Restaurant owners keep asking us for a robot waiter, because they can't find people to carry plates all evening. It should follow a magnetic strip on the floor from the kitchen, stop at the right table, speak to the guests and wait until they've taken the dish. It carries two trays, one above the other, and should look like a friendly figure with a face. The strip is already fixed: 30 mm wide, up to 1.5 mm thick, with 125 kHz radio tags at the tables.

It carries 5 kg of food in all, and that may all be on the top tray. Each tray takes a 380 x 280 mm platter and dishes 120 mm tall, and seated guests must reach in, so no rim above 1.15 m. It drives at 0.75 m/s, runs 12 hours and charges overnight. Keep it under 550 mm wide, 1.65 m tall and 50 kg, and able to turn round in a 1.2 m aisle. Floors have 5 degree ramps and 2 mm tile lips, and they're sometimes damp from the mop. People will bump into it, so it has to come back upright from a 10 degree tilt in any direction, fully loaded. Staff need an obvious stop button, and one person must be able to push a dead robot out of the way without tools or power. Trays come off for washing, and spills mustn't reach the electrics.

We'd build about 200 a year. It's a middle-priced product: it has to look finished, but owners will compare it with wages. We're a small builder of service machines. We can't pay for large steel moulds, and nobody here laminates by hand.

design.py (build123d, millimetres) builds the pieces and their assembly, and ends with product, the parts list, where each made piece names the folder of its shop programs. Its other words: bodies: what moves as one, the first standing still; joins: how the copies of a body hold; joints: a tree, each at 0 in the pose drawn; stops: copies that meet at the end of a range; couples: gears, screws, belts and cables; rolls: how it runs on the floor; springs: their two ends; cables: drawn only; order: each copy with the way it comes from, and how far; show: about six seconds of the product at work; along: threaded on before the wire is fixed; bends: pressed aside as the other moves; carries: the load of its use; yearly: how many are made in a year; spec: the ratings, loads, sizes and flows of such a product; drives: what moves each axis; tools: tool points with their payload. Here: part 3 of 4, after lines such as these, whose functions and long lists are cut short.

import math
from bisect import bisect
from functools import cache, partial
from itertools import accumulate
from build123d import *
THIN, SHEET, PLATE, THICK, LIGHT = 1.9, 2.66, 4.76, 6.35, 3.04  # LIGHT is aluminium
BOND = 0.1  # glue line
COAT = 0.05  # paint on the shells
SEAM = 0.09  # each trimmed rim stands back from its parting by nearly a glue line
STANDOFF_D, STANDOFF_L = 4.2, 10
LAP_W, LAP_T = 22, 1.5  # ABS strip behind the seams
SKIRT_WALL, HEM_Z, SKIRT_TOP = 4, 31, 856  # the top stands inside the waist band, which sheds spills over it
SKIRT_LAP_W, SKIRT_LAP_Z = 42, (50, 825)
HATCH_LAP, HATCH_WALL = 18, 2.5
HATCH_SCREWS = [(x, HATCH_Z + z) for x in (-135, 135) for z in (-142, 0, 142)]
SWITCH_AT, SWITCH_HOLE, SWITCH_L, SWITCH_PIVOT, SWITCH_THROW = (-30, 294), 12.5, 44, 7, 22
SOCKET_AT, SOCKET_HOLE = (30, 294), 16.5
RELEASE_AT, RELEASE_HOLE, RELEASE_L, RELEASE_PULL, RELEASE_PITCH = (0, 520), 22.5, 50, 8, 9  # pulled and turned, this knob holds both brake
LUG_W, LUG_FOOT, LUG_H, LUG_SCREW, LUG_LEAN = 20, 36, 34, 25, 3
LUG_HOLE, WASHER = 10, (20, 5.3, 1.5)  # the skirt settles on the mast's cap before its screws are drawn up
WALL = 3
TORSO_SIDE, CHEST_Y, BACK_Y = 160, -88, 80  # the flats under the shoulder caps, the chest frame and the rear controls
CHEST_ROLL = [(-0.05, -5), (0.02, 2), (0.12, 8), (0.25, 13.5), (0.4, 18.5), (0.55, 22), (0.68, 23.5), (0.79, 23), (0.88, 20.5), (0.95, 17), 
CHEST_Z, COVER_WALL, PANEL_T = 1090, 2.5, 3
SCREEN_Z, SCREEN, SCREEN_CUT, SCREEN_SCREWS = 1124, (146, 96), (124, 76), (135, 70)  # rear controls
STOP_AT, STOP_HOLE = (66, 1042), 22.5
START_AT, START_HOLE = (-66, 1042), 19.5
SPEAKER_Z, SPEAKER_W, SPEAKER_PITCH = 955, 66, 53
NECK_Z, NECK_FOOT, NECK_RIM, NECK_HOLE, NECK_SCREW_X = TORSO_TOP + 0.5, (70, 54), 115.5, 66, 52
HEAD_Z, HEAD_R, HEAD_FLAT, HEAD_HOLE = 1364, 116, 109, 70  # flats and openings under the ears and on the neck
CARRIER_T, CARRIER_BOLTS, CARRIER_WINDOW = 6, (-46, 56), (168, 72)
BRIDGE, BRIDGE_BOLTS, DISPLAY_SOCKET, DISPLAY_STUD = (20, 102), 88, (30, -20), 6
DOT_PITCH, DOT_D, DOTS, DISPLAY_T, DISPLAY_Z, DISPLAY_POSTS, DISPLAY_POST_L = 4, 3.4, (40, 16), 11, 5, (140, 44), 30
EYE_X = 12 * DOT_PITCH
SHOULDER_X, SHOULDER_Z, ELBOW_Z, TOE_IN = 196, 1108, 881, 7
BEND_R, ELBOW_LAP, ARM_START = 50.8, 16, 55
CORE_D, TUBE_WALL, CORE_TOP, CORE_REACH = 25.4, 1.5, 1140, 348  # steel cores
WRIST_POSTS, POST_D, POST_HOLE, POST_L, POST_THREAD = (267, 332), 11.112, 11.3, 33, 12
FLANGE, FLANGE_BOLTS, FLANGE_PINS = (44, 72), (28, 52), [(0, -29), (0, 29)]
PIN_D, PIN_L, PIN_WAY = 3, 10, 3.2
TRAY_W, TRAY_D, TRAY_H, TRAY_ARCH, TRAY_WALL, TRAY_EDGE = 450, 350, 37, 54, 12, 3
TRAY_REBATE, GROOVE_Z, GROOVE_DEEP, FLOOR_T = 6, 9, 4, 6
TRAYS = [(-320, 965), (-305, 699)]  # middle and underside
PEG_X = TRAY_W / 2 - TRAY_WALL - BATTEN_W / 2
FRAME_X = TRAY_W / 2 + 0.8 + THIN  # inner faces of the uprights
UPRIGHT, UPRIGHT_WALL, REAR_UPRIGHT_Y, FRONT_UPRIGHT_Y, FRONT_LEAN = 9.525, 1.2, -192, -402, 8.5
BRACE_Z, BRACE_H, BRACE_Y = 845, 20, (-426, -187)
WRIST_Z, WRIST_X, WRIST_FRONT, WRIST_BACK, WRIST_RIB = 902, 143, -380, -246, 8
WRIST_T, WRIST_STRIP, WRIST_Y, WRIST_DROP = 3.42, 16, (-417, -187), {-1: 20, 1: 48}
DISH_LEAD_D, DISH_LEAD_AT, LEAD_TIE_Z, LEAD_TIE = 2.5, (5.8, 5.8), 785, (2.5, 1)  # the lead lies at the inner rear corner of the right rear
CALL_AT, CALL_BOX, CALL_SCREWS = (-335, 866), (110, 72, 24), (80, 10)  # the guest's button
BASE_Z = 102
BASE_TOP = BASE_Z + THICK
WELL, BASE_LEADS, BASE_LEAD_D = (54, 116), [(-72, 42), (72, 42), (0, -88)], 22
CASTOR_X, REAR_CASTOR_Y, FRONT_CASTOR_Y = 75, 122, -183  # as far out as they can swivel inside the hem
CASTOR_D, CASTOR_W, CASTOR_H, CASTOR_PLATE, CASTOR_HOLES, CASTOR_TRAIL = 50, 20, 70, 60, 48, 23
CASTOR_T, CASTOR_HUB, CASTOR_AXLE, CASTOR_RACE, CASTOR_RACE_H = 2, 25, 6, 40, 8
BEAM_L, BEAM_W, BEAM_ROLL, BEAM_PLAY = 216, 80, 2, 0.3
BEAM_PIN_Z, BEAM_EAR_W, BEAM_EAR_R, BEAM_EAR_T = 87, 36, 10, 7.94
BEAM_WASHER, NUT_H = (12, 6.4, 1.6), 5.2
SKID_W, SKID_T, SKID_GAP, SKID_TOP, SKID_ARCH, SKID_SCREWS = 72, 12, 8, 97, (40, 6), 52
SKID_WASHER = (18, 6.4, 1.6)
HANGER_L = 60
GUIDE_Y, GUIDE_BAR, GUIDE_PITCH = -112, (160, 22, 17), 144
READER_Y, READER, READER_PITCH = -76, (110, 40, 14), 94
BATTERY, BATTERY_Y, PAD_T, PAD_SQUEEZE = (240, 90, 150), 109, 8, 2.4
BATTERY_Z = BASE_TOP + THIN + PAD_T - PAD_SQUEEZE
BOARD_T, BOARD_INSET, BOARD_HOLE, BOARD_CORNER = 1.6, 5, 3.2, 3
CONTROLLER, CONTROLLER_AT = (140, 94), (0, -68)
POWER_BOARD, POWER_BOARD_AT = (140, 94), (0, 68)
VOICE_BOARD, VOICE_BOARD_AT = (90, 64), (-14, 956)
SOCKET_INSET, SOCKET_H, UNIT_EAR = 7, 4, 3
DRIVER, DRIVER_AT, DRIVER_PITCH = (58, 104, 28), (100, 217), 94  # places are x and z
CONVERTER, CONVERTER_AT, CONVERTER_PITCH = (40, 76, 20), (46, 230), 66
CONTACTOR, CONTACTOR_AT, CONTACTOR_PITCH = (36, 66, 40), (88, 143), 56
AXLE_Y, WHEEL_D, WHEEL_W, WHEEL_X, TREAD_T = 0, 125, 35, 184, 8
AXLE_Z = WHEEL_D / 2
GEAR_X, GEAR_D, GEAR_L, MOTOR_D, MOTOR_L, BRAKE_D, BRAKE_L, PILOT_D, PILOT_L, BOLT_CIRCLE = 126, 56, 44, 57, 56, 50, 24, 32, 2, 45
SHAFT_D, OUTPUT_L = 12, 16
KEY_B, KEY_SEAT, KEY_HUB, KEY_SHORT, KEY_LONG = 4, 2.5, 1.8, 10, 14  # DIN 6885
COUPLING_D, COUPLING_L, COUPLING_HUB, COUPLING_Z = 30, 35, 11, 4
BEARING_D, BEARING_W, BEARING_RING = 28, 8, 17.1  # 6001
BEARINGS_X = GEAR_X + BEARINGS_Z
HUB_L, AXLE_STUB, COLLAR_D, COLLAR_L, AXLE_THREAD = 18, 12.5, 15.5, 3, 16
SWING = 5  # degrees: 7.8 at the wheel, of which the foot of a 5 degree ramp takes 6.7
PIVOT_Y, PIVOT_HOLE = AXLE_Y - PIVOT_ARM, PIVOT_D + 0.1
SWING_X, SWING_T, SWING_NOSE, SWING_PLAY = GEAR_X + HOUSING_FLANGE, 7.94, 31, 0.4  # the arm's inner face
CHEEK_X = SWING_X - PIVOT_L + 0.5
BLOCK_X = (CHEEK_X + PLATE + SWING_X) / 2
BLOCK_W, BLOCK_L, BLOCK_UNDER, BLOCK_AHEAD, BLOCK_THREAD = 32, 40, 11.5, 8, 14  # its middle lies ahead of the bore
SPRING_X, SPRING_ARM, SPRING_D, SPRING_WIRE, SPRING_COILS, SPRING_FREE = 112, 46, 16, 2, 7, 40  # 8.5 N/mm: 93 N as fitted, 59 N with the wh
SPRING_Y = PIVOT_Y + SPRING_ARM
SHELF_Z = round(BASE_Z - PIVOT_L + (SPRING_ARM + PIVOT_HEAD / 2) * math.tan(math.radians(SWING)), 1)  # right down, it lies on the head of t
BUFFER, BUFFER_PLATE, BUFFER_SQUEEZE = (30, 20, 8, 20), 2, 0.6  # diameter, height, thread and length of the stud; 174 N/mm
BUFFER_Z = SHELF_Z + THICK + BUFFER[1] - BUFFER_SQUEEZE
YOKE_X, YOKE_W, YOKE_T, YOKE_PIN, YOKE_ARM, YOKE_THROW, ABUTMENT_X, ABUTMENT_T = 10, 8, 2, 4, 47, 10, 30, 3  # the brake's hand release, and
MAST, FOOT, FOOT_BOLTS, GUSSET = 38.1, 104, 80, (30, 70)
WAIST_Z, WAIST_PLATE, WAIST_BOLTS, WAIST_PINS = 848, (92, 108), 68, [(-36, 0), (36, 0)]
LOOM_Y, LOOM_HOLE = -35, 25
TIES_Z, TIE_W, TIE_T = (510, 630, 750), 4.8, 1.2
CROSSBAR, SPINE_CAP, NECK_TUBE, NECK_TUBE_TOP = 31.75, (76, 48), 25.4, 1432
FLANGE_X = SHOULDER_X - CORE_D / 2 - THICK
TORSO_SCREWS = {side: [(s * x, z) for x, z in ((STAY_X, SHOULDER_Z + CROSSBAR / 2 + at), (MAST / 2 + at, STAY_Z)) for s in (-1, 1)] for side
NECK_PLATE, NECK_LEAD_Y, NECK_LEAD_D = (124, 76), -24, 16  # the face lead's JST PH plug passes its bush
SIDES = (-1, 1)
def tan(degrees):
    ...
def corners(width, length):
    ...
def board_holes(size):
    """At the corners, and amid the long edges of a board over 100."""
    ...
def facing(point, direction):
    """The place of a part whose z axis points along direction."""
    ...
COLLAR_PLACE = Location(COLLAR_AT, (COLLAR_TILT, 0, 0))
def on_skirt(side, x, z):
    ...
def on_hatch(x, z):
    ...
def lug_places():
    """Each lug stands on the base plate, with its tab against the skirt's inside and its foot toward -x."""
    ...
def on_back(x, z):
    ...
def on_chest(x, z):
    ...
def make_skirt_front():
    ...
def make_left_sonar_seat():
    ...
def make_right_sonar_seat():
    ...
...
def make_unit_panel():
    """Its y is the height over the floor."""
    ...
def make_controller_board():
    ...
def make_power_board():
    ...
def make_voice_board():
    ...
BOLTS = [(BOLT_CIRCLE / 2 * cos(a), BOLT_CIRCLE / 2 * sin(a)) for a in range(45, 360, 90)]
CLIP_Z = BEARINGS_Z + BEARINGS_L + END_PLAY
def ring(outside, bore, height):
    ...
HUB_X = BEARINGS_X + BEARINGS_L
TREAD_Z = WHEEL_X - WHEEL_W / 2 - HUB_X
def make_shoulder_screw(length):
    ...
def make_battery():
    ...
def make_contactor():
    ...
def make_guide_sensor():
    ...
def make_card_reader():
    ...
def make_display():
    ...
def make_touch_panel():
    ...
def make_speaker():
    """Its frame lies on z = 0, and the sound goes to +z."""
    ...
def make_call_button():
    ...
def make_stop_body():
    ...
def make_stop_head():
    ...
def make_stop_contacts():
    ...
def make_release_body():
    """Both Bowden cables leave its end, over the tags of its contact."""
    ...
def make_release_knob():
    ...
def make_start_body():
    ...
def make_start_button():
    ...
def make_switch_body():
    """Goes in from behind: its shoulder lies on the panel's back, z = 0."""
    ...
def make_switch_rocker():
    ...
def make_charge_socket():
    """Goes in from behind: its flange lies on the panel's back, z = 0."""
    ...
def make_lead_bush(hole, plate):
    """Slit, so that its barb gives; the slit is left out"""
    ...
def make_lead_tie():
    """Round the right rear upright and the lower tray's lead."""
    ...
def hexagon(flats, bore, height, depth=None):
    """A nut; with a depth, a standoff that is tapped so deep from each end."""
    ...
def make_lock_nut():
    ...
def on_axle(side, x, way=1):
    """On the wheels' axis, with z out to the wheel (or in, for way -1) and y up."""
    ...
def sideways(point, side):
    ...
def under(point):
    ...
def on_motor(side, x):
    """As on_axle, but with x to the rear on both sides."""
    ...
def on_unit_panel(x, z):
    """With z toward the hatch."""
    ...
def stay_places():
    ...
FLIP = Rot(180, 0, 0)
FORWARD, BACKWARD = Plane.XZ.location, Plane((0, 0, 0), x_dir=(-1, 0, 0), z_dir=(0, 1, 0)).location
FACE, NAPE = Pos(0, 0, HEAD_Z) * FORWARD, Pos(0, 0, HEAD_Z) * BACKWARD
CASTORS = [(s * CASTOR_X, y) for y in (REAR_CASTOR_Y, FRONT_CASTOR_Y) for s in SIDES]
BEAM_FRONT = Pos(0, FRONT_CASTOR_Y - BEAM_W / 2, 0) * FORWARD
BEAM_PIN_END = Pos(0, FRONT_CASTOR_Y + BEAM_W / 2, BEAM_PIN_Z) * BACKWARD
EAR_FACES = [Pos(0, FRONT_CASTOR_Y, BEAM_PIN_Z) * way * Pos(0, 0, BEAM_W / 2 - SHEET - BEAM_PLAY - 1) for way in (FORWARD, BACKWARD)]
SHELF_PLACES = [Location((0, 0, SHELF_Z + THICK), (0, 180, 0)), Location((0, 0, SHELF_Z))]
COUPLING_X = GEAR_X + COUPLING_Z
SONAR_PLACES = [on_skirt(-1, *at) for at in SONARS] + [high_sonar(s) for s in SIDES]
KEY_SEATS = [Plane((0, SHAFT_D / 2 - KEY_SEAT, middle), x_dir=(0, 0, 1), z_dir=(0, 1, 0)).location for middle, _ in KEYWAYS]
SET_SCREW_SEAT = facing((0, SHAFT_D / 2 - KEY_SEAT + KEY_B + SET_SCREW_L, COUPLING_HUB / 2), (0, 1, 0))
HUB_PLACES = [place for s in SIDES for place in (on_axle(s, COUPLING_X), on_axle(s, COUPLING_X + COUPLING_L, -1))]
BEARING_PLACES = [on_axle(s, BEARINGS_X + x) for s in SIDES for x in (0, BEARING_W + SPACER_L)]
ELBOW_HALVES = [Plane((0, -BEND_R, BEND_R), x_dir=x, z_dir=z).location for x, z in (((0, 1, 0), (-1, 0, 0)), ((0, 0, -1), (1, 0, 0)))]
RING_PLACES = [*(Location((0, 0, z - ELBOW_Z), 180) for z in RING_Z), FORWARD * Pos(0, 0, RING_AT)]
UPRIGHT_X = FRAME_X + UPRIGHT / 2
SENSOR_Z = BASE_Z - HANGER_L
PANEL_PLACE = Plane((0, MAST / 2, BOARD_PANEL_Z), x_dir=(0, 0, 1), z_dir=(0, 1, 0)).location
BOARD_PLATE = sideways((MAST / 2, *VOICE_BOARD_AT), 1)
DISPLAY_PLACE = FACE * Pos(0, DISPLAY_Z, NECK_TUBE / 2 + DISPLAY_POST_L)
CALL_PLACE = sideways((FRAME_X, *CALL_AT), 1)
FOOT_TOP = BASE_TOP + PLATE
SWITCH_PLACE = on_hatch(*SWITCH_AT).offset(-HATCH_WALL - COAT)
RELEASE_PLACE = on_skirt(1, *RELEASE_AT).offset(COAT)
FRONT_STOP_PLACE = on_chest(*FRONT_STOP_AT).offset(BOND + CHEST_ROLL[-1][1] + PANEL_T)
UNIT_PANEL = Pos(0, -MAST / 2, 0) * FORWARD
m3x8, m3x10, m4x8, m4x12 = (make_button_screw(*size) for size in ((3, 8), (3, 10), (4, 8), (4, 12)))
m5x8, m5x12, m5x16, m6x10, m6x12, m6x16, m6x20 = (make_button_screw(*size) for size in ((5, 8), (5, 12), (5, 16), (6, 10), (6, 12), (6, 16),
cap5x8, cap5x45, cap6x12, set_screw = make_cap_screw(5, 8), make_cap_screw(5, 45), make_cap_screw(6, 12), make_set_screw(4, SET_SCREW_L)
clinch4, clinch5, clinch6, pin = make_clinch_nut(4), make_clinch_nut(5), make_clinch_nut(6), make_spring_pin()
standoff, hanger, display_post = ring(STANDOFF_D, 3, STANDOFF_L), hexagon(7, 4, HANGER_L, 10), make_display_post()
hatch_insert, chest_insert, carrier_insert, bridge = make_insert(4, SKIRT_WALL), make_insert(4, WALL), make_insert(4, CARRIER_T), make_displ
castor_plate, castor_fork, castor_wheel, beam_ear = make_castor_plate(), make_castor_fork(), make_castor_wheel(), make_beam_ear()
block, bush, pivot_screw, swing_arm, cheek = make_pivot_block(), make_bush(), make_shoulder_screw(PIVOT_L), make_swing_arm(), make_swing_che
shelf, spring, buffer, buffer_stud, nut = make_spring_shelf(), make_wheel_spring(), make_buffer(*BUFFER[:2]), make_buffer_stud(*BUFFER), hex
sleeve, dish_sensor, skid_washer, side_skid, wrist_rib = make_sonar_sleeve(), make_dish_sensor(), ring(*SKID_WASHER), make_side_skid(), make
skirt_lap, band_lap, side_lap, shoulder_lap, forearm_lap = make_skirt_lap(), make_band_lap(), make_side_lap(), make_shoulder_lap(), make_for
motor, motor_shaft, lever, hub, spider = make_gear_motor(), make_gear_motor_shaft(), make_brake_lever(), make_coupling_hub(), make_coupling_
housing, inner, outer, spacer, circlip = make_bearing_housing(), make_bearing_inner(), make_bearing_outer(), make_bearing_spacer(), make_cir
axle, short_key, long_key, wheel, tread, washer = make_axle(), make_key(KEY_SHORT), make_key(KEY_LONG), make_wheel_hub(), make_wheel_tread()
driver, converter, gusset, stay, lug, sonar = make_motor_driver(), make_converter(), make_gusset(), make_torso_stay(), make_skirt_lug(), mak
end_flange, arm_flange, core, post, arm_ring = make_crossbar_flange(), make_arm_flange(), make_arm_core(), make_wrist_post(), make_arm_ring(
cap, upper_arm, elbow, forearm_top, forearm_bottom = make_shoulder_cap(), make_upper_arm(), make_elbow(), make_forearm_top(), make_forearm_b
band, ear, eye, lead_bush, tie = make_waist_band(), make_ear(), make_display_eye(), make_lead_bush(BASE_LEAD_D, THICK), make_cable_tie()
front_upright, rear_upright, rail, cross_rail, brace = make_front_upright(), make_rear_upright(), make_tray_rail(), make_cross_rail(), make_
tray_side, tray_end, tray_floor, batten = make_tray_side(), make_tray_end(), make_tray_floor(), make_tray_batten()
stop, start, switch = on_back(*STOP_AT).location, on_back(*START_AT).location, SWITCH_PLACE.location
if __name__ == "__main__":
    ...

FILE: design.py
    socket, screen, release = on_hatch(*SOCKET_AT).location, on_back(0, SCREEN_Z).location, RELEASE_PLACE.location
    front_stop, stop_body, stop_head = FRONT_STOP_PLACE.location, make_stop_body(), make_stop_head()
    stop_nut, stop_contacts = ring(29, 22, 6), make_stop_contacts()

    assembly = Compound(children=[
        Location((0, 0, BASE_Z)) * make_base_plate(),  # Base plate-1
        Location((0, REAR_CASTOR_Y, CASTOR_H)) * make_rear_beam(),  # Rear beam-1
        Location((0, REAR_CASTOR_Y, BASE_Z)) * make_ballast(),  # Ballast-1
        Location((0, FRONT_CASTOR_Y, CASTOR_H)) * make_castor_beam(),  # Castor beam-1
        *[place * Pos(0, 0, -BEAM_EAR_T) * beam_ear for place in EAR_FACES],  # Beam ear
        *[place * bush for place in EAR_FACES],  # Beam bush
        BEAM_PIN_END * FLIP * make_shoulder_screw(BEAM_W),  # Beam pin-1
        BEAM_PIN_END * ring(*BEAM_WASHER),  # Beam washer-1
        BEAM_PIN_END * Pos(0, 0, BEAM_WASHER[2]) * make_lock_nut(),  # Beam nut-1
        BEAM_FRONT * make_skid(),  # Skid-1
        *[BEAM_FRONT * under((*at, -SHEET)) * clinch6 for at in SKID_HOLES],  # Skid nut
        *[BEAM_FRONT * Pos(*at, SKID_T) * skid_washer for at in SKID_HOLES],  # Skid washer
        *[BEAM_FRONT * Pos(*at, SKID_T + SKID_WASHER[2]) * m6x20 for at in SKID_HOLES],  # Skid screw
        *[Location((x, y, BASE_Z)) * side_skid for x, y in SIDE_SKIDS],  # Side skid
        *[Location((x, y, BASE_TOP)) * m6x20 for x, y in SIDE_SKIDS],  # Side skid screw
        *[Location((x + u, y + v, CASTOR_H + SHEET)) * clinch6 for x, y in CASTORS for u, v in CASTOR_BOLTS],  # Castor nut
        *[Location((x, y, CASTOR_H), -90) * castor_plate for x, y in CASTORS],  # Castor plate
        *[Location((x, y, CASTOR_H), -90) * castor_fork for x, y in CASTORS],  # Castor fork
        *[Location((x, y, CASTOR_H), -90) * castor_wheel for x, y in CASTORS],  # Castor wheel
        *[under((x + u, y + v, CASTOR_H - CASTOR_T)) * m6x10 for x, y in CASTORS for u, v in CASTOR_BOLTS],  # Castor screw
        *[Location((s * BLOCK_X, PIVOT_Y, AXLE_Z)) * block for s in SIDES],  # Pivot block
        *[sideways((s * BLOCK_X + t * BLOCK_W / 2, PIVOT_Y, AXLE_Z), t) * bush for s in SIDES for t in SIDES],  # Pivot bush
        *[Location((x, y, BASE_Z + PIN_L / 2)) * pin for x, y in BLOCK_PINS],  # Block pin
        *[Location((x, y, BASE_TOP)) * m6x16 for x, y in BLOCK_SCREWS],  # Block screw
        *[sideways((s * (SWING_X + SWING_T / 2) - SWING_T / 2, AXLE_Y, AXLE_Z), 1) * swing_arm for s in SIDES],  # Swing arm
        *[sideways((s * (CHEEK_X + PLATE / 2) - PLATE / 2, PIVOT_Y, AXLE_Z), 1) * cheek for s in SIDES],  # Swing cheek
        *[place * shelf for place in SHELF_PLACES],  # Spring shelf
        *[sideways((s * SWING_X, PIVOT_Y, AXLE_Z), -s) * pivot_screw for s in SIDES],  # Pivot screw
        *[Location((x, y, SHELF_Z + THICK)) * spring for x, y in SPRINGS],  # Wheel spring
        *[under((x, y, BASE_Z)) * pivot_screw for x, y in SPRINGS],  # Spring guide
        *[Location((x, y, BUFFER_Z)) * buffer for x, y in BUFFERS],  # Buffer
        *[Location((x, y, BUFFER_Z)) * buffer_stud for x, y in BUFFERS],  # Buffer stud
        *[under((x, y, BASE_Z)) * nut for x, y in BUFFERS],  # Buffer nut
        *[on_motor(s, GEAR_X) * motor for s in SIDES],  # Gear motor
        *[on_motor(s, YOKE_X) * lever for s in SIDES],  # Brake lever
        *[on_axle(s, GEAR_X) * motor_shaft for s in SIDES],  # Gear motor shaft
        *[on_axle(s, SWING_X + SWING_T) * Pos(*at) * cap5x45 for s in SIDES for at in BOLTS],  # Motor screw
        *[place * hub for place in HUB_PLACES],  # Coupling hub
        *[place * SET_SCREW_SEAT * set_screw for place in HUB_PLACES],  # Set screw
        *[on_axle(s, COUPLING_X + COUPLING_HUB) * spider for s in SIDES],  # Coupling spider
        *[on_axle(s, GEAR_X) * housing for s in SIDES],  # Bearing housing
        *[place * inner for place in BEARING_PLACES],  # Bearing inner ring
        *[place * outer for place in BEARING_PLACES],  # Bearing outer ring
        *[on_axle(s, BEARINGS_X + BEARING_W) * spacer for s in SIDES],  # Bearing spacer
        *[on_axle(s, GEAR_X + CLIP_Z + 0.05) * circlip for s in SIDES],  # Circlip
        *[on_axle(s, BEARINGS_X) * axle for s in SIDES],  # Axle
        *[on_axle(s, BEARINGS_X) * KEY_SEATS[0] * short_key for s in SIDES],  # Coupling key
        *[on_axle(s, BEARINGS_X) * KEY_SEATS[1] * long_key for s in SIDES],  # Wheel key
        *[on_axle(s, HUB_X) * wheel for s in SIDES],  # Wheel hub
        *[on_axle(s, HUB_X + TREAD_Z) * tread for s in SIDES],  # Wheel tread
        *[on_axle(s, HUB_X + HUB_L) * washer for s in SIDES],  # Wheel washer
        *[on_axle(s, HUB_X + HUB_L + WASHER[2]) * m5x12 for s in SIDES],  # Wheel screw
        *[Location((x, y, BASE_TOP)) * lead_bush for x, y in BASE_LEADS],  # Lead bush
        *[Location((x, y, SENSOR_Z)) * hanger for x, y in HANGERS],  # Sensor hanger
        *[Location((x, y, BASE_TOP)) * m4x12 for x, y in HANGERS],  # Hanger screw
        Location((0, GUIDE_Y, SENSOR_Z), 90) * FLIP * make_guide_sensor(),  # Guide sensor-1
        Location((0, READER_Y, SENSOR_Z), 90) * FLIP * make_card_reader(),  # Card reader-1
        *[under((x, y, SENSOR_Z - UNIT_EAR)) * m4x8 for x, y in HANGERS],  # Sensor screw
        Location((0, BATTERY_Y, BASE_TOP)) * make_battery_cradle(),  # Battery cradle-1
        Location((0, BATTERY_Y, BASE_TOP + THIN)) * make_battery_pad(),  # Battery pad-1
        Location((0, BATTERY_Y, BATTERY_Z)) * make_battery(),  # Battery-1

        Location((0, BATTERY_Y, BASE_TOP)) * make_battery_strap(),  # Battery strap-1
        *[Location((x, y, BASE_TOP + THIN)) * m5x8 for x, y in BATTERY_SCREWS],  # Battery screw
        UNIT_PANEL * make_unit_panel(),  # Unit panel-1
        *[UNIT_PANEL * Pos(*at, THIN) * clinch4 for at in UNIT_NUTS],  # Unit nut
        PANEL_PLACE * make_board_panel(),  # Board panel-1
        *[PANEL_PLACE * Pos(*at) * standoff for at in PANEL_POSTS],  # Board standoff
        *[BOARD_PLATE * Pos(*at) * standoff for at in board_holes(VOICE_BOARD)],  # Board standoff
        PANEL_PLACE * Pos(*CONTROLLER_AT, STANDOFF_L) * make_controller_board(),  # Controller board-1
        PANEL_PLACE * Pos(*POWER_BOARD_AT, STANDOFF_L) * make_power_board(),  # Power board-1
        BOARD_PLATE * Pos(0, 0, STANDOFF_L) * make_voice_board(),  # Voice board-1
        *[PANEL_PLACE * Pos(*at, STANDOFF_L + BOARD_T) * m3x8 for at in PANEL_POSTS],  # Board screw
        *[BOARD_PLATE * Pos(*at, STANDOFF_L + BOARD_T) * m3x8 for at in board_holes(VOICE_BOARD)],  # Board screw
        *[on_unit_panel(s * DRIVER_AT[0], DRIVER_AT[1]) * driver for s in SIDES],  # Motor driver
        on_unit_panel(-CONVERTER_AT[0], CONVERTER_AT[1]) * converter,  # Converter 12 V-1
        on_unit_panel(*CONVERTER_AT) * converter,  # Converter 5 V-1
        on_unit_panel(*CONTACTOR_AT) * Rot(0, 0, 90) * make_contactor(),  # Contactor-1
        *[on_unit_panel(*at) * Pos(0, 0, UNIT_EAR) * m4x8 for at in UNIT_NUTS],  # Unit screw
        Location((0, 0, BASE_TOP)) * make_mast_foot(),  # Mast foot-1
        Location((0, 0, FOOT_TOP)) * make_mast(),  # Mast-1
        *[Rot(0, 0, a) * Pos(MAST / 2, 0, FOOT_TOP) * FORWARD * gusset for a in range(0, 360, 90)],  # Gusset
        Location((0, 0, WAIST_Z - THICK)) * make_mast_cap(),  # Mast cap-1
        Location((0, 0, WAIST_Z - THICK)) * make_cap_trim(),  # Cap trim-1
        *[Location((x, y, WAIST_Z - THICK + PIN_L)) * pin for x, y in WAIST_PINS],  # Waist pin
        *[Location((x, y, FOOT_TOP)) * cap6x12 for x, y in corners(FOOT_BOLTS, FOOT_BOLTS)],  # Foot bolt
        *[Location((0, 0, z)) * tie for z in TIES_Z],  # Cable tie
        Location((0, 0, WAIST_Z)) * make_waist_plate(),  # Waist plate-1
        Location((0, LOOM_Y, WAIST_Z + PLATE)) * make_lead_bush(LOOM_HOLE, PLATE),  # Waist bush-1
        *[Location((x, y, WAIST_Z + PLATE)) * cap6x12 for x, y in corners(WAIST_BOLTS, WAIST_BOLTS)],  # Waist bolt
        Location((0, 0, WAIST_Z + PLATE)) * make_spine(),  # Spine-1
        Location((0, 0, WAIST_Z + PLATE + SPINE_L)) * make_spine_cap(),  # Spine cap-1
        sideways((-CROSSBAR_L / 2, 0, SHOULDER_Z), 1) * make_crossbar(),  # Crossbar-1
        *[sideways((s * CROSSBAR_L / 2, 0, SHOULDER_Z), s) * end_flange for s in SIDES],  # Crossbar flange
        Location((0, 0, NECK_TUBE_Z)) * make_neck_tube(),  # Neck tube-1
        Location((0, 0, NECK_Z - COAT - PLATE)) * make_neck_plate(),  # Neck plate-1
        under((0, NECK_LEAD_Y, NECK_Z - COAT - PLATE)) * make_lead_bush(NECK_LEAD_D, PLATE),  # Neck bush-1
        *[place * stay for place in stay_places()],  # Torso stay
        *[facing((x, BACK_Y - WALL - SHEET, z), (0, -1, 0)) * clinch4 for x, z in TORSO_SCREWS[1]],  # Stay nut
        BOARD_PLATE * make_board_plate(),  # Board plate-1
        Location((0, 0, 0)) * make_skirt_front(),  # Skirt front-1
        Location((0, 0, 0)) * make_skirt_back(),  # Skirt back-1
        Location((0, 0, 0)) * make_hem_trim(),  # Hem trim-1
        *[Location((0, 0, 0), turn) * skirt_lap for turn in (180, 0)],  # Skirt lap
        Location((0, 0, 0)) * make_right_sonar_seat(),  # Right sonar seat-1
        Location((0, 0, 0)) * make_left_sonar_seat(),  # Left sonar seat-1
        *[place * lug for place in lug_places()],  # Skirt lug
        *[place * Pos(-LUG_SCREW, 0, SHEET) * clinch5 for place in lug_places()],  # Lug nut
        *[place * under((-LUG_SCREW, 0, -THICK)) * washer for place in lug_places()],  # Lug washer
        *[place * under((-LUG_SCREW, 0, -THICK - WASHER[2])) * m5x16 for place in lug_places()],  # Lug screw
        *[place.location * sonar for place in SONAR_PLACES],  # Sonar
        *[place.location * sleeve for place in SONAR_PLACES],  # Sonar sleeve
        release * make_release_body(),  # Brake release-1
        release * make_release_knob(),  # Release knob-1
        release * under((0, 0, -SKIRT_WALL - 3 * COAT)) * ring(29, 22, 6),  # Release nut-1
        Location((0, 0, 0)) * make_hatch(),  # Hatch-1
        *[on_skirt(1, *at).location * hatch_insert for at in HATCH_SCREWS],  # Hatch insert
        *[on_hatch(*at).offset(COAT).location * m4x8 for at in HATCH_SCREWS],  # Hatch screw
        switch * make_switch_body(),  # Main switch-1
        switch * Pos(0, 0, SWITCH_PIVOT) * Rot(SWITCH_THROW / 2, 0, 0) * make_switch_rocker(),  # Main switch rocker-1
        switch * Pos(0, 0, HATCH_WALL + 3 * COAT) * hexagon(15, 12, 2.5),  # Main switch nut-1
        socket * Pos(0, 0, -HATCH_WALL - COAT) * make_charge_socket(),  # Charge socket-1
        socket * Pos(0, 0, 2 * COAT) * hexagon(18, 16, 2),  # Charge socket nut-1
        *[Location((0, 0, 0), turn) * band for turn in (180, 0)],  # Waist band
        Location((0, 0, 0)) * make_torso_front(),  # Torso front-1
        Location((0, 0, 0)) * make_torso_back(),  # Torso back-1
        *[Location((0, 0, 0), turn) * band_lap for turn in (180, 0)],  # Band lap
        *[Location((0, 0, 0), turn) * side_lap for turn in (180, 0)],  # Side lap
        *[Location((0, 0, 0), turn) * shoulder_lap for turn in (180, 0)],  # Shoulder lap
        *[on_chest(*at).location * chest_insert for at in TORSO_SCREWS[-1]],  # Chest insert
        *[on_chest(*at).offset(-WALL - SHEET).location * FLIP * m4x8 for at in TORSO_SCREWS[-1]],  # Torso screw
        *[on_back(*at).offset(COAT).location * m4x8 for at in TORSO_SCREWS[1]],  # Torso screw
        on_chest(0, CHEST_Z).offset(BOND).location * make_chest_frame(),  # Chest frame-1
        on_chest(0, CHEST_Z).offset(BOND + CHEST_ROLL[-1][1]).location * make_chest_panel(),  # Chest panel-1
        screen * make_touch_panel(),  # Touch panel-1
        *[on_back(*at).offset(-WALL).location * FLIP * m3x8 for at in SCREEN_HOLES],  # Panel screw
        on_back(0, SPEAKER_Z).offset(-WALL).location * make_speaker(),  # Speaker-1
        *[on_back(*at).location * m3x8 for at in SPEAKER_HOLES],  # Speaker screw
        *[place * stop_body for place in (stop, front_stop)],  # Emergency stop button
        *[place * stop_head for place in (stop, front_stop)],  # Emergency stop head
        *[place * Pos(0, 0, -wall - 6) * stop_nut for place, wall in ((stop, WALL), (front_stop, PANEL_T + COVER_WALL))],  # Emergency stop nut
        *[place * stop_contacts for place in (stop, front_stop)],  # Emergency stop contacts
        start * make_start_body(),  # Start switch-1
        start * make_start_button(),  # Start button-1
        start * Pos(0, 0, -WALL - 3) * hexagon(22, 19, 3),  # Start switch nut-1
        COLLAR_PLACE * make_neck(),  # Neck-1
        *[Location((s * NECK_SCREW_X, 0, COLUMN_Z)) * m4x8 for s in SIDES],  # Neck screw
        COLLAR_PLACE * Pos(0, 0, 2 * SEAM) * make_collar(),  # Collar-1
        Location((0, 0, COLUMN_Z)) * make_neck_column(),  # Neck column-1
        FACE * make_head_front(),  # Head front-1
        NAPE * make_head_back(),  # Head back-1
        FACE * make_visor(),  # Visor-1
        FACE * make_head_lap(),  # Head lap-1
        *[sideways((s * (HEAD_FLAT + 2 * SEAM), 0, HEAD_Z), s) * ear for s in SIDES],  # Ear
        FACE * Pos(0, 0, NECK_TUBE / 2) * make_face_carrier(),  # Face carrier-1
        *[FACE * Pos(*at, NECK_TUBE / 2 + CARRIER_T) * carrier_insert for at in CARRIER_INSERTS],  # Carrier insert
        *[NAPE * Pos(0, z, TUBE_WALL - NECK_TUBE / 2) * m4x8 for z in CARRIER_BOLTS],  # Carrier screw
        *[FACE * Pos(s * DISPLAY_POSTS[0] / 2, DISPLAY_Z, NECK_TUBE / 2 - LIGHT) * bridge for s in SIDES],  # Display bridge
        *[FACE * under((*at, NECK_TUBE / 2 - LIGHT)) * m4x8 for at in CARRIER_INSERTS[2:]],  # Bridge screw
        *[FACE * Pos(*at, NECK_TUBE / 2) * display_post for at in DISPLAY_HOLES],  # Display post
        *[FACE * under((*at, NECK_TUBE / 2 - LIGHT)) * m4x8 for at in DISPLAY_HOLES],  # Display screw
        DISPLAY_PLACE * make_display(),  # Face display-1
        *[DISPLAY_PLACE * Pos(s * EYE_X, 0, DISPLAY_T) * eye for s in SIDES],  # Eye LEDs
        NAPE * Pos(0, 0, NECK_TUBE / 2) * make_pillar(),  # Pillar-1
        FACE * Pos(0, 0, TUBE_WALL - NECK_TUBE / 2) * m6x12,  # Head stay screw-1
        NAPE * Pos(0, 0, HEAD_R) * m6x12,  # Head screw-1
        *[arm_place(s) * core for s in SIDES],  # Arm core
        *[sideways((s * FLANGE_X, 0, SHOULDER_Z), s) * arm_flange for s in SIDES],  # Arm flange
        *[sideways((s * FLANGE_X, 0, SHOULDER_Z), s) * Pos(*at, THICK) * pin for s in SIDES for at in FLANGE_PINS],  # Arm pin
        *[sideways((s * CROSSBAR_L / 2, y, SHOULDER_Z + z), -s) * cap6x12 for s in SIDES for y, z in corners(*FLANGE_BOLTS)],  # Arm bolt
        *[arm_place(s) * Pos(0, -at, WRIST_Z - ELBOW_Z) * post for s in SIDES for at in WRIST_POSTS],  # Wrist post
        *[arm_place(s) * place * arm_ring for s in SIDES for place in RING_PLACES],  # Arm ring
        *[sideways((s * CAP_X, 0, SHOULDER_Z), s) * cap for s in SIDES],  # Shoulder cap
        *[arm_place(s) * Pos(0, 0, ARM_START) * upper_arm for s in SIDES],  # Upper arm
        *[arm_place(s) * place * elbow for s in SIDES for place in ELBOW_HALVES],  # Elbow
        *[arm_place(s) * FORWARD * forearm_top for s in SIDES],  # Forearm top
        *[arm_place(s) * FORWARD * Rot(0, 0, 180) * forearm_bottom for s in SIDES],  # Forearm bottom
        *[arm_place(s) * FORWARD * Rot(0, 0, turn) * forearm_lap for s in SIDES for turn in (180, 0)],  # Forearm lap
        Location((0, 0, WRIST_Z)) * make_right_wrist_bracket(),  # Right wrist bracket-1
        Location((0, 0, WRIST_Z)) * make_left_wrist_bracket(),  # Left wrist bracket-1
        *[Plane((s * WRIST_X, WRIST_FRONT + WRIST_RIB * (s < 0), WRIST_Z - PLATE), x_dir=(s, 0, 0), z_dir=(0, 0, 1)).location * wrist_rib for s in SIDES],  # Wrist rib
        *[arm_place(s) * Pos(0, -at, WRIST_Z + WRIST_T - ELBOW_Z) * m5x12 for s in SIDES for at in WRIST_POSTS],  # Wrist screw
        *[Location((s * UPRIGHT_X, FRONT_UPRIGHT_Y - UPRIGHT_L * tan(FRONT_LEAN), UPRIGHT_Z), (-FRONT_LEAN, 0, 0)) * front_upright for s in SIDES],  # Front upright
        *[Location((s * UPRIGHT_X, REAR_UPRIGHT_Y, UPRIGHT_Z)) * rear_upright for s in SIDES],  # Rear upright
        *[Plane((s * FRAME_X, y, z - THIN * (up > 0)), x_dir=(-s, 0, 0), z_dir=(0, 0, up)).location * rail for s in SIDES for (y, z), up in zip(TRAYS, SIDES)],  # Tray rail
        *[sideways((s * FRAME_X, sum(BRACE_Y) / 2, BRACE_Z), -s) * brace for s in SIDES],  # Brace
        CALL_PLACE * make_call_button(),  # Call button-1
        *[CALL_PLACE * under((s * CALL_SCREWS[0] / 2, CALL_SCREWS[1], -WRIST_T)) * m3x10 for s in SIDES],  # Call button screw
        Location((-UPRIGHT_X, REAR_UPRIGHT_Y, LEAD_TIE_Z)) * make_lead_tie(),  # Lead tie-1
        *[Location((0, y, z - THIN - LIGHT)) * cross_rail for y, z in TRAYS],  # Cross rail
        *[under((x, y + v, z - THIN - LIGHT)) * clinch5 for y, z in TRAYS for x, v in PEGS],  # Rail nut
        *[Location((x, y + v, z)) * cap5x8 for y, z in TRAYS for x, v in PEGS],  # Rail screw
        *[Location((0, y, z - THIN)) * dish_sensor for y, z in TRAYS],  # Dish sensor
        *[Pos(0, y + s * TRAY_D / 2, z) * turn * tray_side for y, z in TRAYS for s, turn in zip(SIDES, (BACKWARD, FORWARD))],  # Tray side
        *[sideways((s * TRAY_W / 2, y, z), -s) * tray_end for y, z in TRAYS for s in SIDES],  # Tray end
        *[Location((0, y, z + GROOVE_Z)) * tray_floor for y, z in TRAYS],  # Tray floor
        *[Location((s * PEG_X, y, z)) * batten for y, z in TRAYS for s in SIDES],  # Tray batten
    ])


# ======== Product

WHITE, PINK, POWDER, WOOD = "#f6f3ec paint", "#e8315c paint", "dark grey paint", "#c9791f varnish"
STEEL, STAINLESS, ALUMINIUM = "mild steel S235", "stainless steel 304", "aluminium 6061-T6"
MADE = [
    ("ABS", WHITE, ["Skirt front", "Skirt back", "Hatch", "Torso front", "Torso back", "Chest panel", "Neck", "Head front", "Head back", "Upper arm", "Forearm top", "Forearm bottom", "Neck column"]),
    ("ABS", PINK, ["Waist band", "Chest frame", "Collar", "Ear", "Shoulder cap", "Elbow"]),
    ("PA12", WHITE, ["Left sonar seat", "Right sonar seat"]),
    ("ABS", "black plastic", ["Face carrier", "Arm ring"]),
    ("acrylic", "#30080c clear", ["Visor"]),
    ("beech", WOOD, ["Tray side", "Tray end"]),
    ("plywood", WOOD, ["Tray floor", "Tray batten"]),
    (STAINLESS, "polished stainless steel", ["Left wrist bracket", "Right wrist bracket", "Front upright", "Rear upright", "Tray rail", "Brace", "Wrist rib"]),
    (STEEL, POWDER, ["Base plate", "Rear beam", "Ballast", "Mast foot", "Mast", "Gusset", "Mast cap", "Waist plate", "Spine", "Crossbar", "Crossbar flange", "Neck tube", "Neck plate",
                     "Spine cap", "Board panel", "Torso stay", "Board plate", "Arm core", "Arm flange", "Wrist post", "Beam ear", "Unit panel"]),
    (STEEL, "zinc steel", ["Castor beam", "Swing arm", "Swing cheek", "Spring shelf", "Skirt lug", "Battery cradle", "Battery strap"]),
    (STEEL, "blackened steel", ["Bearing spacer"]),
    ("steel C45", "blackened steel", ["Axle"]),
    (ALUMINIUM, "aluminium", ["Pivot block", "Bearing housing", "Pillar"]),
    ("aluminium 5052-H32", "aluminium", ["Cross rail", "Display bridge"]),
    ("spring steel", "bright steel", ["Wheel spring"]),
    ("acetal (POM)", "black plastic", ["Skid", "Side skid"]),
    ("foam", "black foam", ["Battery pad"]),
    ("FR4", "green", ["Controller board", "Power board", "Voice board"]),
]
STANDARD = {
    "ISO7380 M3x8": ["Board screw", "Panel screw", "Speaker screw"], "ISO7380 M3x10": ["Call button screw"],
    "ISO7380 M4x8": ["Sensor screw", "Unit screw", "Hatch screw", "Torso screw", "Neck screw", "Carrier screw", "Bridge screw", "Display screw"], "ISO7380 M4x12": ["Hanger screw"],
    "ISO7380 M5x8": ["Battery screw"], "ISO7380 M5x12": ["Wheel screw", "Wrist screw"], "ISO7380 M5x16": ["Lug screw"],
    "ISO7380 M6x10": ["Castor screw"], "ISO7380 M6x12": ["Head screw", "Head stay screw"], "ISO7380 M6x16": ["Block screw"], "ISO7380 M6x20": ["Skid screw", "Side skid screw"],
    "ISO4762 M6x12": ["Waist bolt", "Arm bolt", "Foot bolt"], "ISO4762 M5x45": ["Motor screw"], "ISO4762 M5x8": ["Rail screw"], "ISO4026 M4x6": ["Set screw"],
    "ISO4032 M8": ["Buffer nut"], "ISO7040 M6": ["Beam nut"], "ISO7089 M6": ["Beam washer"],
    "INSERT M4x3": ["Chest insert"], "CLINCH M4": ["Unit nut", "Stay nut"], "CLINCH M5": ["Lug nut", "Rail nut"], "CLINCH M6": ["Castor nut", "Skid nut"],
    "STANDOFF M3x10": ["Board standoff"], "INSERT M4x4": ["Hatch insert"], "INSERT M4x6": ["Carrier insert"], "BEARING 6001": ["Bearing inner ring", "Bearing outer ring"],
}


def thread(d, start, end, male=False, pitch=None):
    return {"male": male, "d": d, "pitch": pitch or {3: 0.5, 4: 0.7, 5: 0.8, 6: 1, 8: 1.25}[d], "from": list(start), "to": list(end)}


def tapped(d, points, z, depth):
    return [thread(d, (x, y, z), (x, y, z + depth)) for x, y in points]


def unit(name, material, finish, grams, threads=None, **words):
    return {"bought": name, "material": material, "finish": finish, "grams": grams, **({"threads": threads} if threads else {}), **words}


GEAR_MOTOR = "brushless gear motor 57 mm, 48 V, 60 W, 3000 rpm, planetary gearbox 25:1, 120 rpm, 3.8 N m, Hall encoder, spring-applied brake 0.2 N m with hand release"
CASTOR = "swivel castor, top plate 60 x 60, 50 x 20 rubber, 40 kg"
RUBBER_FOOT = "rubber foot with stud 30 x 20, M8 x 20, 39 kg"
RELEASE = "turn-to-lock pull control for a 22 mm hole, with two Bowden cables and 1 NC contact, 2 A"
SONAR = "sealed ultrasonic obstacle sensor 24 mm, push-in with rubber sleeve, 5 V 0.05 W"
COUPLING = "jaw coupling 30 x 35, bores 12 with keyways, 7.4 N m"
WHEEL = "drive wheel 125 x 35, non-marking polyurethane on aluminium, bore 12 with keyway"
DISPLAY = "LED dot matrix display 40 x 16, red, with its drivers, 5 V 4 W"
STOP = "latching mushroom emergency stop for a 22 mm hole, 2 NC, 10 A"
START = "stainless start push button for a 19 mm hole, 1 NO, 5 A"
SWITCH = "hydraulic-magnetic circuit breaker with toggle, for a 12 mm hole, 80 V DC, 10 A"
SOCKET = "charging socket for a 16 mm hole, 3 pins, 60 V, 7 A"
SHOULDER_THREAD = [thread(6, (0, 0, -2.6), (0, 0, -11), male=True)]
# Each bought unit is listed by the material of its outside, and drawn without its inside
BOUGHT = {
    "Gear motor": unit(GEAR_MOTOR, "steel", "black paint", 1460, tapped(5, BOLTS, 0, -12)),
    "Gear motor shaft": unit(GEAR_MOTOR, "steel", "bright steel", 30),
    "Brake lever": unit(GEAR_MOTOR, "zinc steel", "zinc steel", 16),
    "Coupling hub": unit(COUPLING, "aluminium", "aluminium", 22, [thread(4, (0, COUPLING_D / 2, COUPLING_HUB / 2), (0, SHAFT_D / 2 + KEY_HUB, COUPLING_HUB / 2))]),
    "Coupling spider": unit(COUPLING, "TPU", "red plastic", 5),
    "Wheel hub": unit(WHEEL, "aluminium", "aluminium", 260),
    "Wheel tread": unit(WHEEL, "rubber", "grey rubber", 120),
    **dict.fromkeys(["Wheel washer", "Lug washer"], unit("large washer M5 x 20", "zinc steel", "zinc steel", 3.4)),
    "Skid washer": unit("large washer ISO 7093 M6 x 18", "zinc steel", "zinc steel", 2.8),
    "Coupling key": unit("parallel key DIN6885 A 4 x 4 x 10, steel C45", "steel C45", "bright steel", 1.1),
    "Wheel key": unit("parallel key DIN6885 A 4 x 4 x 14, steel C45", "steel C45", "bright steel", 1.7),
    "Circlip": unit("bore circlip DIN 472 28 x 1.2, groove 29.4 x 1.3", "spring steel", "blackened steel", 1.8, flexible=True),
    **dict.fromkeys(["Pivot bush", "Beam bush"], unit("flanged plain bush 8 x 10 x 10, flange 15, plastic", "filled pa6 with solid lubricant", "dark grey plastic", 0.55)),
    **dict.fromkeys(["Pivot screw", "Spring guide"], unit("shoulder screw 8 x 40, M6, ISO 7379, 12.9", "alloy steel 12.9", "blackened steel", 23, SHOULDER_THREAD)),
    "Beam pin": unit("shoulder screw 8 x 80, M6, 12.9", "alloy steel 12.9", "blackened steel", 39, SHOULDER_THREAD),
    "Buffer": unit(RUBBER_FOOT, "rubber", "black rubber", 12.96),
    "Buffer stud": unit(RUBBER_FOOT, "zinc steel", "zinc steel", 16.27, [thread(8, (0, 0, 0), (0, 0, BUFFER[3]), male=True)]),
    **dict.fromkeys(["Arm pin", "Block pin", "Waist pin"], unit("slotted spring pin ISO 8752 3 x 10, heavy duty, 6.32 kN", "spring steel", "blackened steel", 0.35)),
    "Castor plate": unit(CASTOR, "zinc steel", "zinc steel", 86),
    "Castor fork": unit(CASTOR, "zinc steel", "zinc steel", 93),
    "Castor wheel": unit(CASTOR, "rubber", "grey rubber", 33),
    "Sensor hanger": unit("brass hexagon pillar M4 x 60, tapped at both ends", "brass", "brass", 20, tapped(4, [(0, 0)], 0, 10) + tapped(4, [(0, 0)], HANGER_L, -10)),
    "Display post": unit("brass hexagon pillar M4 x 30, tapped at one end, with a stud at the other", "brass", "brass", 10.4,
                         tapped(4, [(0, 0)], 0, 10) + [thread(4, (0, 0, DISPLAY_POST_L), (0, 0, DISPLAY_POST_L + DISPLAY_STUD), male=True)]),
    "Guide sensor": unit("magnetic guide sensor, 16 Hall points read out singly over RS-232, 12 V 0.6 W", "ABS", "black plastic", 130),
    "Card reader": unit("RFID floor card reader 125 kHz, 12 V 1 W", "ABS", "grey plastic", 80),
    "Sonar": unit(SONAR, "ABS", "black plastic", 13),
    "Sonar sleeve": unit(SONAR, "rubber EPDM", "black rubber", 1.3),
    "Battery": unit("lithium battery pack 48 V 12 Ah, 576 Wh, with protection board and thermistor", "PVC", "blue plastic", 4000),
    "Motor driver": unit("brushless motor driver 48 V, 3 A, 6 A peak, with brake input", "aluminium", "black anodised aluminium", 210),
    "Converter 12 V": unit("DC-DC converter 48 V to 12 V, 3 A", "aluminium", "aluminium", 95),
    "Converter 5 V": unit("DC-DC converter 48 V to 5 V, 3 A", "aluminium", "aluminium", 95),
    "Contactor": unit("DC contactor with magnetic blow-out, 1 NO, 30 A at 80 V DC, coil 48 V 2 W with suppressor", "PBT", "black plastic", 140),
    "Eye LEDs": unit(DISPLAY, "epoxy", "#ff1020 plastic", 1),
    "Face display": unit(DISPLAY, "PBT", "black plastic", 130, tapped(4, corners(*DISPLAY_POSTS), 0, 8)),
    "Touch panel": unit("touch panel 5 inch, serial, 12 V 2.5 W", "ABS", "black plastic", 260, tapped(3, corners(*SCREEN_SCREWS), 0, 6)),
    "Speaker": unit("loudspeaker with square tapped frame 66, 4 ohm, 5 W", "zinc steel", "black paint", 138, tapped(3, corners(SPEAKER_PITCH, SPEAKER_PITCH), 0, -6)),
    "Call button": unit("touch key in a surface box 110 x 72, lit, 5 V 0.2 W", "ABS", "black plastic", 85, tapped(3, [(s * CALL_SCREWS[0] / 2, CALL_SCREWS[1]) for s in SIDES], 0, 8)),
    "Dish sensor": unit("flat capacitive proximity sensor, 25 mm range, open collector, self-adhesive, 5 V 0.05 W", "ABS", "black plastic", 16),
    "Emergency stop button": unit(STOP, "pa6", "yellow plastic", 14, [thread(22, (0, 0, -13), (0, 0, -0.5), male=True, pitch=1.5)]),
    "Emergency stop head": unit(STOP, "pa6", "red plastic", 14),
    "Emergency stop nut": unit(STOP, "pa6", "grey plastic", 4, [thread(22, (0, 0, 0), (0, 0, 6), pitch=1.5)]),
    "Emergency stop contacts": unit(STOP, "pa6", "grey plastic", 28),
    "Start switch": unit(START, STAINLESS, "stainless steel", 22, [thread(19, (0, 0, 0), (0, 0, -16), male=True, pitch=1)]),
    "Start button": unit(START, STAINLESS, "stainless steel", 3.6),
    "Start switch nut": unit(START, "brass", "nickel", 4.2, [thread(19, (0, 0, 0), (0, 0, 3), pitch=1)]),
    "Brake release": unit(RELEASE, "pa6", "black plastic", 70, [thread(22, (0, 0, -16), (0, 0, 0), male=True, pitch=1.5)]),
    "Release knob": unit(RELEASE, "pa6", "yellow plastic", 18),
    "Release nut": unit(RELEASE, "pa6", "black plastic", 4, [thread(22, (0, 0, 0), (0, 0, 6), pitch=1.5)]),
    "Main switch": unit(SWITCH, "PBT", "black plastic", 30, [thread(12, (0, 0, 0), (0, 0, 11), male=True, pitch=1)]),
    "Main switch rocker": unit(SWITCH, "brass", "nickel", 3.5),
    "Main switch nut": unit(SWITCH, "brass", "nickel", 1.7, [thread(12, (0, 0, 0), (0, 0, 2.5), pitch=1)]),
    "Charge socket": unit(SOCKET, "zinc", "nickel", 12, [thread(16, (0, 0, 0), (0, 0, 11.5), male=True, pitch=1)]),
    "Charge socket nut": unit(SOCKET, "brass", "nickel", 1.4, [thread(16, (0, 0, 0), (0, 0, 2), pitch=1)]),
    "Lead bush": unit("nylon snap bushing for a 22 mm hole", "pa6", "black plastic", 1.2),
    "Neck bush": unit("nylon snap bushing for a 16 mm hole", "pa6", "black plastic", 0.7),
    "Waist bush": unit("nylon snap bushing for a 25 mm hole", "pa6", "black plastic", 1.3),
    "Cable tie": unit("nylon cable tie 4.8 wide, 250 long", "pa6", "black plastic", 1.4, flexible=True),
    "Lead tie": unit("nylon cable tie 2.5 wide, 100 long", "pa6", "white plastic", 0.25, flexible=True),
    "Cap trim": unit("push-on edge trim 13 x 12.5 for a 6 mm edge, EPDM sponge, adhesive lined, 0.6 m", "foam EPDM", "black rubber", 30),
    "Hem trim": unit("rubber skirting strip 30 x 3, EPDM, 1.45 m", "rubber EPDM", "black rubber", 155),
}
# Name, width and length of each lap; the strip is sold by the roll
LAPS = [("Skirt lap", SKIRT_LAP_W, 790), ("Band lap", LAP_W, 36), ("Side lap", LAP_W, 165), ("Shoulder lap", LAP_W, 85), ("Head lap", LAP_W, 272), ("Forearm lap", LAP_W / 2, 256)]
BOUGHT |= {name: unit(f"ABS edging strip {width:g} x {LAP_T}, {length} long", "ABS", "white plastic", round(width * LAP_T * length * 1.05e-3, 1)) for name, width, length in LAPS}
pieces = {name: {"folder": name.lower().replace(" ", "_"), "material": material, "finish": finish} for material, finish, names in MADE for name in names}
pieces |= {name: {"bought": size} for size, names in STANDARD.items() for name in names} | BOUGHT
pieces["Head front"]["inside"], pieces["Neck"]["inside"] = "black paint", PINK
pieces["Wrist screw"]["finish"] = "blackened steel"


def copies(name, first, last=None):
    """Name-first to Name-last; with one number, all up to it."""
    return [f"{name}-{k}" for k in (range(first, last + 1) if last else range(1, first + 1))]


def own(name, k, each=1):
    """The copies of a piece that belong to side or tray k."""
    return copies(name, each * (k - 1) + 1, each * k)


def joined(first, others, how):
    return [[first, other, how] for other in others]


def put(names, way=None, travel=60):
    names = [names] if isinstance(names, str) else names
    return {"put": names, **({"from": list(way), "travel": travel} if way else {})}


def led(names, *moves):
    return {"put": [names] if isinstance(names, str) else names, "path": [list(move) for move in moves]}


def group(name, *steps):
    return {"group": name, "steps": list(steps)}


ABOVE, BELOW, FRONT, BACK, LEFT, RIGHT = (0, 0, 1), (0, 0, -1), (0, -1, 0), (0, 1, 0), (1, 0, 0), (-1, 0, 0)
HANDS = [(1, -1, "right"), (2, 1, "left")]  # number of the copies, side, name

bodies = {"frame": ["Base plate-1"], "stop head": ["Emergency stop head-1"], "front stop head": ["Emergency stop head-2"], "start button": ["Start button-1"], "rocker": ["Main switch rocker-1"], "release knob": ["Release knob-1"],
          "front beam": ["Castor beam-1", "Beam pin-1", "Beam washer-1", "Beam nut-1", "Skid-1", *copies("Skid nut", 2), *copies("Skid washer", 2), *copies("Skid screw", 2),
                         *copies("Castor plate", 3, 4), *copies("Castor nut", 9, 16), *copies("Castor screw", 9, 16)]}
joins, drives, springs, couples = [], [], [], []
# The floor sets the beam, as a load sets a balance
joints = [{"name": "front beam", "type": "hinge", "on": "frame", "moves": "front beam", "at": [0, FRONT_CASTOR_Y, BEAM_PIN_Z], "axis": [0, 1, 0], "range": [-BEAM_ROLL, BEAM_ROLL], "holds_by": "load"},
          {"name": "brake release", "type": "slide", "on": "frame", "moves": "release knob", "at": list(RELEASE_PLACE.origin), "axis": list(RELEASE_PLACE.z_dir), "range": [0, RELEASE_PULL],
           "holds_by": ["Brake release-1", "Release knob-1"]}]
stops = [{"joint": "front beam", "at": s * BEAM_ROLL, "between": ["Castor beam-1", "Base plate-1"]} for s in SIDES]

for k, s, hand in HANDS:
    arm, wheel_body, lever_body = f"{hand} swing arm", f"{hand} wheel", f"{hand} brake lever"
    bodies[arm] = [f"{name}-{k}" for name in ("Swing arm", "Swing cheek", "Spring shelf", "Gear motor", "Bearing housing", "Circlip", "Pivot screw")]
    bodies[arm] += own("Motor screw", k, 4) + own("Bearing outer ring", k, 2)
    bodies[lever_body] = [f"Brake lever-{k}"]
    bodies[wheel_body] = [f"{name}-{k}" for name in ("Axle", "Gear motor shaft", "Coupling spider", "Coupling key", "Bearing spacer", "Wheel key", "Wheel hub", "Wheel tread", "Wheel washer", "Wheel screw")]
    bodies[wheel_body] += own("Coupling hub", k, 2) + own("Set screw", k, 2) + own("Bearing inner ring", k, 2)
    joints += [{"name": f"{hand} suspension", "type": "hinge", "on": "frame", "moves": arm, "at": [s * BLOCK_X, PIVOT_Y, AXLE_Z], "axis": [1, 0, 0], "range": [-SWING, SWING], "holds_by": "load"},
               {"name": wheel_body, "type": "hinge", "on": arm, "moves": wheel_body, "at": [s * WHEEL_X, AXLE_Y, AXLE_Z], "axis": [1, 0, 0]},
               {"name": lever_body, "type": "hinge", "on": arm, "moves": lever_body, "at": [s * YOKE_X, AXLE_Y, AXLE_Z], "axis": [0, 0, -s], "range": [0, YOKE_THROW]}]
    stops += [{"joint": f"{hand} suspension", "at": SWING, "between": [f"Spring shelf-{k}", f"Buffer-{k}"]},
              {"joint": f"{hand} suspension", "at": -SWING, "between": [f"Spring shelf-{k}", f"Spring guide-{k}"]}]
    springs += [{"copy": f"Wheel spring-{k}", "from": [arm, [s * SPRING_X, SPRING_Y, SHELF_Z + THICK]], "to": ["frame", [s * SPRING_X, SPRING_Y, BASE_Z]]}]
    couples += [{"follows": lever_body, "drive": "brake release", "ratio": YOKE_THROW / RELEASE_PULL, "cable": True}]
    # 0.19 N m x 25 x 0.8 give 61 N a wheel, of which a ramp of 5 degrees takes 26; the brake's 0.2 N m x 25 hold 80 N; 690 degrees a second are 0.75 m/s
    drives += [{"joint": wheel_body, "by": [f"Gear motor-{k}", f"Gear motor shaft-{k}"], "rated": 3.8, "peak": 7, "speed": 690, "brake": True}]
    joins += joined(f"Pivot block-{k}", own("Pivot bush", k, 2) + own("Block pin", k, 2), "press") + joined(f"Arm flange-{k}", own("Arm pin", k, 2), "press")
    joins += joined(f"Axle-{k}", own("Bearing inner ring", k, 2), "press") + joined(f"Bearing housing-{k}", [f"Circlip-{k}"], "snap")
    joins += joined(f"Spring shelf-{k}", [f"Swing arm-{k}", f"Swing cheek-{k}"], "weld") + joined(f"Arm core-{k}", [f"Arm flange-{k}", *own("Wrist post", k, 2)], "weld")  # MIG
    joins += [pair for half in ("top", "bottom") for pair in joined(f"Forearm {half}-{k}", own("Forearm lap", k, 2), "glue")]
    joins += joined(f"Arm core-{k}", own("Arm ring", k, 3), "glue") + joined(f"Upper arm-{k}", [*own("Arm ring", k, 3)[:2], f"Shoulder cap-{k}", *own("Elbow", k, 2)], "glue")
    joins += joined(f"Forearm top-{k}", [f"Forearm bottom-{k}", f"Arm ring-{3 * k}", *own("Elbow", k, 2)], "glue") + [[*own("Elbow", k, 2), "glue"]]
    for upright in (f"Front upright-{k}", f"Rear upright-{k}"):
        joins += joined(upright, [*own("Tray rail", k, 2), f"Brace-{k}", f"{hand.capitalize()} wrist bracket-1"], "weld")  # TIG
    joins += [[f"{hand.capitalize()} wrist bracket-1", f"Wrist rib-{k}", "weld"]]
    for side in own("Tray side", k, 2):
        joins += joined(side, [*own("Tray end", k, 2), f"Tray floor-{k}"], "glue")
    for batten, end, seat in zip(own("Tray batten", k, 2), own("Tray end", k, 2), (f"Tray rail-{k}", f"Tray rail-{k + 2}")):
        joins += joined(batten, [end, f"Tray floor-{k}"], "glue") + [[end, f"Tray floor-{k}", "glue"], [batten, seat, "rests"]]
    joins += joined(f"Cross rail-{k}", own("Rail nut", k, 4), "press") + [[f"Beam ear-{k}", f"Beam bush-{k}", "press"]]
for k, ((x, y), carrier) in enumerate(zip(CASTORS, ("frame", "frame", "front beam", "front beam")), 1):
    bodies |= {f"castor fork {k}": [f"Castor fork-{k}"], f"castor wheel {k}": [f"Castor wheel-{k}"]}
    joints += [{"name": f"castor swivel {k}", "type": "hinge", "on": carrier, "moves": f"castor fork {k}", "at": [x, y, CASTOR_H], "axis": [0, 0, 1]},
               {"name": f"castor wheel {k}", "type": "hinge", "on": f"castor fork {k}", "moves": f"castor wheel {k}", "at": [x, y + CASTOR_TRAIL, CASTOR_D / 2], "axis": [1, 0, 0]}]
rocker_at = SWITCH_PLACE.offset(SWITCH_PIVOT)
joints += [{"name": "emergency stop", "type": "slide", "on": "frame", "moves": "stop head", "at": [STOP_AT[0], BACK_Y, STOP_AT[1]], "axis": [0, -1, 0], "range": [0, 5]},
           {"name": "front emergency stop", "type": "slide", "on": "frame", "moves": "front stop head", "at": list(FRONT_STOP_PLACE.origin), "axis": [0, 1, 0], "range": [0, 5]},
           {"name": "start", "type": "slide", "on": "frame", "moves": "start button", "at": [START_AT[0], BACK_Y, START_AT[1]], "axis": [0, -1, 0], "range": [0, 2.5]},
           {"name": "main switch", "type": "hinge", "on": "frame", "moves": "rocker", "at": list(rocker_at.origin), "axis": list(-rocker_at.x_dir), "range": [0, SWITCH_THROW]}]

# Steel frames are MIG welded; shells are solvent bonded, and lugs set in methacrylate adhesive
joins += joined("Base plate-1", ["Rear beam-1", "Ballast-1", *copies("Beam ear", 2)], "weld")
joins += joined("Mast-1", ["Mast foot-1", "Mast cap-1", "Board panel-1", "Unit panel-1", *copies("Gusset", 4)], "weld") + joined("Mast foot-1", copies("Gusset", 4), "weld")
joins += joined("Spine-1", ["Waist plate-1", "Spine cap-1", "Board plate-1", *copies("Torso stay", 3, 4)], "weld")
joins += joined("Crossbar-1", ["Spine cap-1", "Neck tube-1", *copies("Crossbar flange", 2), *copies("Torso stay", 2)], "weld") + joined("Neck tube-1", ["Neck plate-1"], "weld")
joins += joined("Rear beam-1", copies("Castor nut", 8), "press") + joined("Castor beam-1", copies("Castor nut", 9, 16) + copies("Skid nut", 2), "press")
joins += joined("Mast cap-1", copies("Waist pin", 2), "press") + [["Mast cap-1", "Cap trim-1", "glue"], ["Rear upright-1", "Lead tie-1", "tie"]]
joins += joined("Unit panel-1", copies("Unit nut", 10), "press") + joined("Board panel-1", copies("Board standoff", 12), "press") + joined("Board plate-1", copies("Board standoff", 13, 16), "press")
joins += joined("Base plate-1", copies("Lead bush", 3), "snap") + [["Waist plate-1", "Waist bush-1", "snap"], ["Neck plate-1", "Neck bush-1", "snap"]] + joined("Mast-1", copies("Cable tie", 3), "tie")
joins += [[f"Torso stay-{k}", f"Stay nut-{k}", "press"] for k in range(1, 5)] + [[f"Skirt lug-{k}", f"Lug nut-{k}", "press"] for k in range(1, 7)]
joins += joined("Skirt front-1", ["Skirt back-1", "Hem trim-1", "Left sonar seat-1", "Right sonar seat-1", *copies("Skirt lap", 2), *copies("Skirt lug", 4)], "glue")
joins += joined("Skirt back-1", ["Hem trim-1", *copies("Skirt lap", 2), *copies("Skirt lug", 5, 6)], "glue")
joins += joined("Skirt front-1", copies("Sonar sleeve", 3), "press") + [[f"{hand.capitalize()} sonar seat-1", f"Sonar sleeve-{3 + k}", "press"] for k, _, hand in HANDS]
for shell, inserts in (("Skirt back-1", copies("Hatch insert", 6)), ("Torso front-1", copies("Chest insert", 4)), ("Face carrier-1", copies("Carrier insert", 6))):
    joins += joined(shell, inserts, "press")  # knurled, and set with heat
joins += joined("Torso front-1", ["Waist band-1", "Chest frame-1", *copies("Side lap", 2), *copies("Shoulder lap", 2)], "glue") + joined("Waist band-1", copies("Band lap", 2), "glue")
joins += joined("Torso back-1", ["Waist band-2"], "glue") + joined("Chest frame-1", ["Chest panel-1"], "glue")
joins += joined("Neck-1", ["Collar-1", "Neck column-1"], "glue") + joined("Head front-1", ["Visor-1", "Face carrier-1", "Head lap-1", *copies("Ear", 2)], "glue")
joins += [[f"Cross rail-{k}", f"Dish sensor-{k}", "glue"] for k in (1, 2)]  # by its own adhesive pad
joins += joined("Face display-1", copies("Eye LEDs", 2), "glue")  # the dots are potted in the display by its maker


def castor_steps(k):
    return [put([f"Castor plate-{k}", f"Castor fork-{k}", f"Castor wheel-{k}"], BELOW), put(own("Castor screw", k, 4), BELOW, 80)]


def drive_steps(k, s, hand):
    """Each side is built on the bench, all its screws with thread lock. It hangs by its pivot screw and the spring's guide, and comes down for service with the skirt on."""
    out, inward = (s, 0, 0), (-s, 0, 0)
    rings = [[f"Bearing inner ring-{n}", f"Bearing outer ring-{n}"] for n in (2 * k - 1, 2 * k)]
    return [
        group(f"{hand} axle", put(f"Axle-{k}"), put(f"Coupling key-{k}", ABOVE, 40), put(f"Coupling hub-{2 * k}", inward), put(f"Set screw-{2 * k}", ABOVE, 30), put(f"Coupling spider-{k}", inward)),
        group(f"{hand} bearings", put(f"Bearing housing-{k}"), put(rings[0], out), put(f"Bearing spacer-{k}", out), put(rings[1], out), put(f"Circlip-{k}", out),
              put(f"@{hand} axle", inward, 90), led(f"Wheel key-{k}", (0, 0, 3), (30 * s, 0, 0))),
        group(f"{hand} motor", put([f"Gear motor-{k}", f"Gear motor shaft-{k}", f"Brake lever-{k}"]), put(f"Coupling hub-{2 * k - 1}", out), put(f"Set screw-{2 * k - 1}", ABOVE, 30)),
        group(f"{hand} drive", put(f"Swing arm-{k}"), put(f"Spring shelf-{k}", inward), put(f"Swing cheek-{k}", inward),
              put(f"@{hand} bearings", inward, 90), put(f"@{hand} motor", inward), put(own("Motor screw", k, 4), out),
              put([f"Wheel hub-{k}", f"Wheel tread-{k}"], out), put(f"Wheel washer-{k}", out), put(f"Wheel screw-{k}", out)),
        group(f"{hand} pivot", put(f"Pivot block-{k}"), put(f"Pivot bush-{2 * k - 1}", RIGHT), put(f"Pivot bush-{2 * k}", LEFT), put(own("Block pin", k, 2), ABOVE)),
        put(f"@{hand} pivot", BELOW), put(own("Block screw", k, 2), ABOVE),
        group(f"{hand} buffer", put([f"Buffer-{k}", f"Buffer stud-{k}"]), put(f"Buffer nut-{k}", ABOVE)), put(f"@{hand} buffer", BELOW),
        put(f"Wheel spring-{k}", BELOW), put(f"@{hand} drive", BELOW, 130), put(f"Pivot screw-{k}", inward), put(f"Spring guide-{k}", BELOW)]
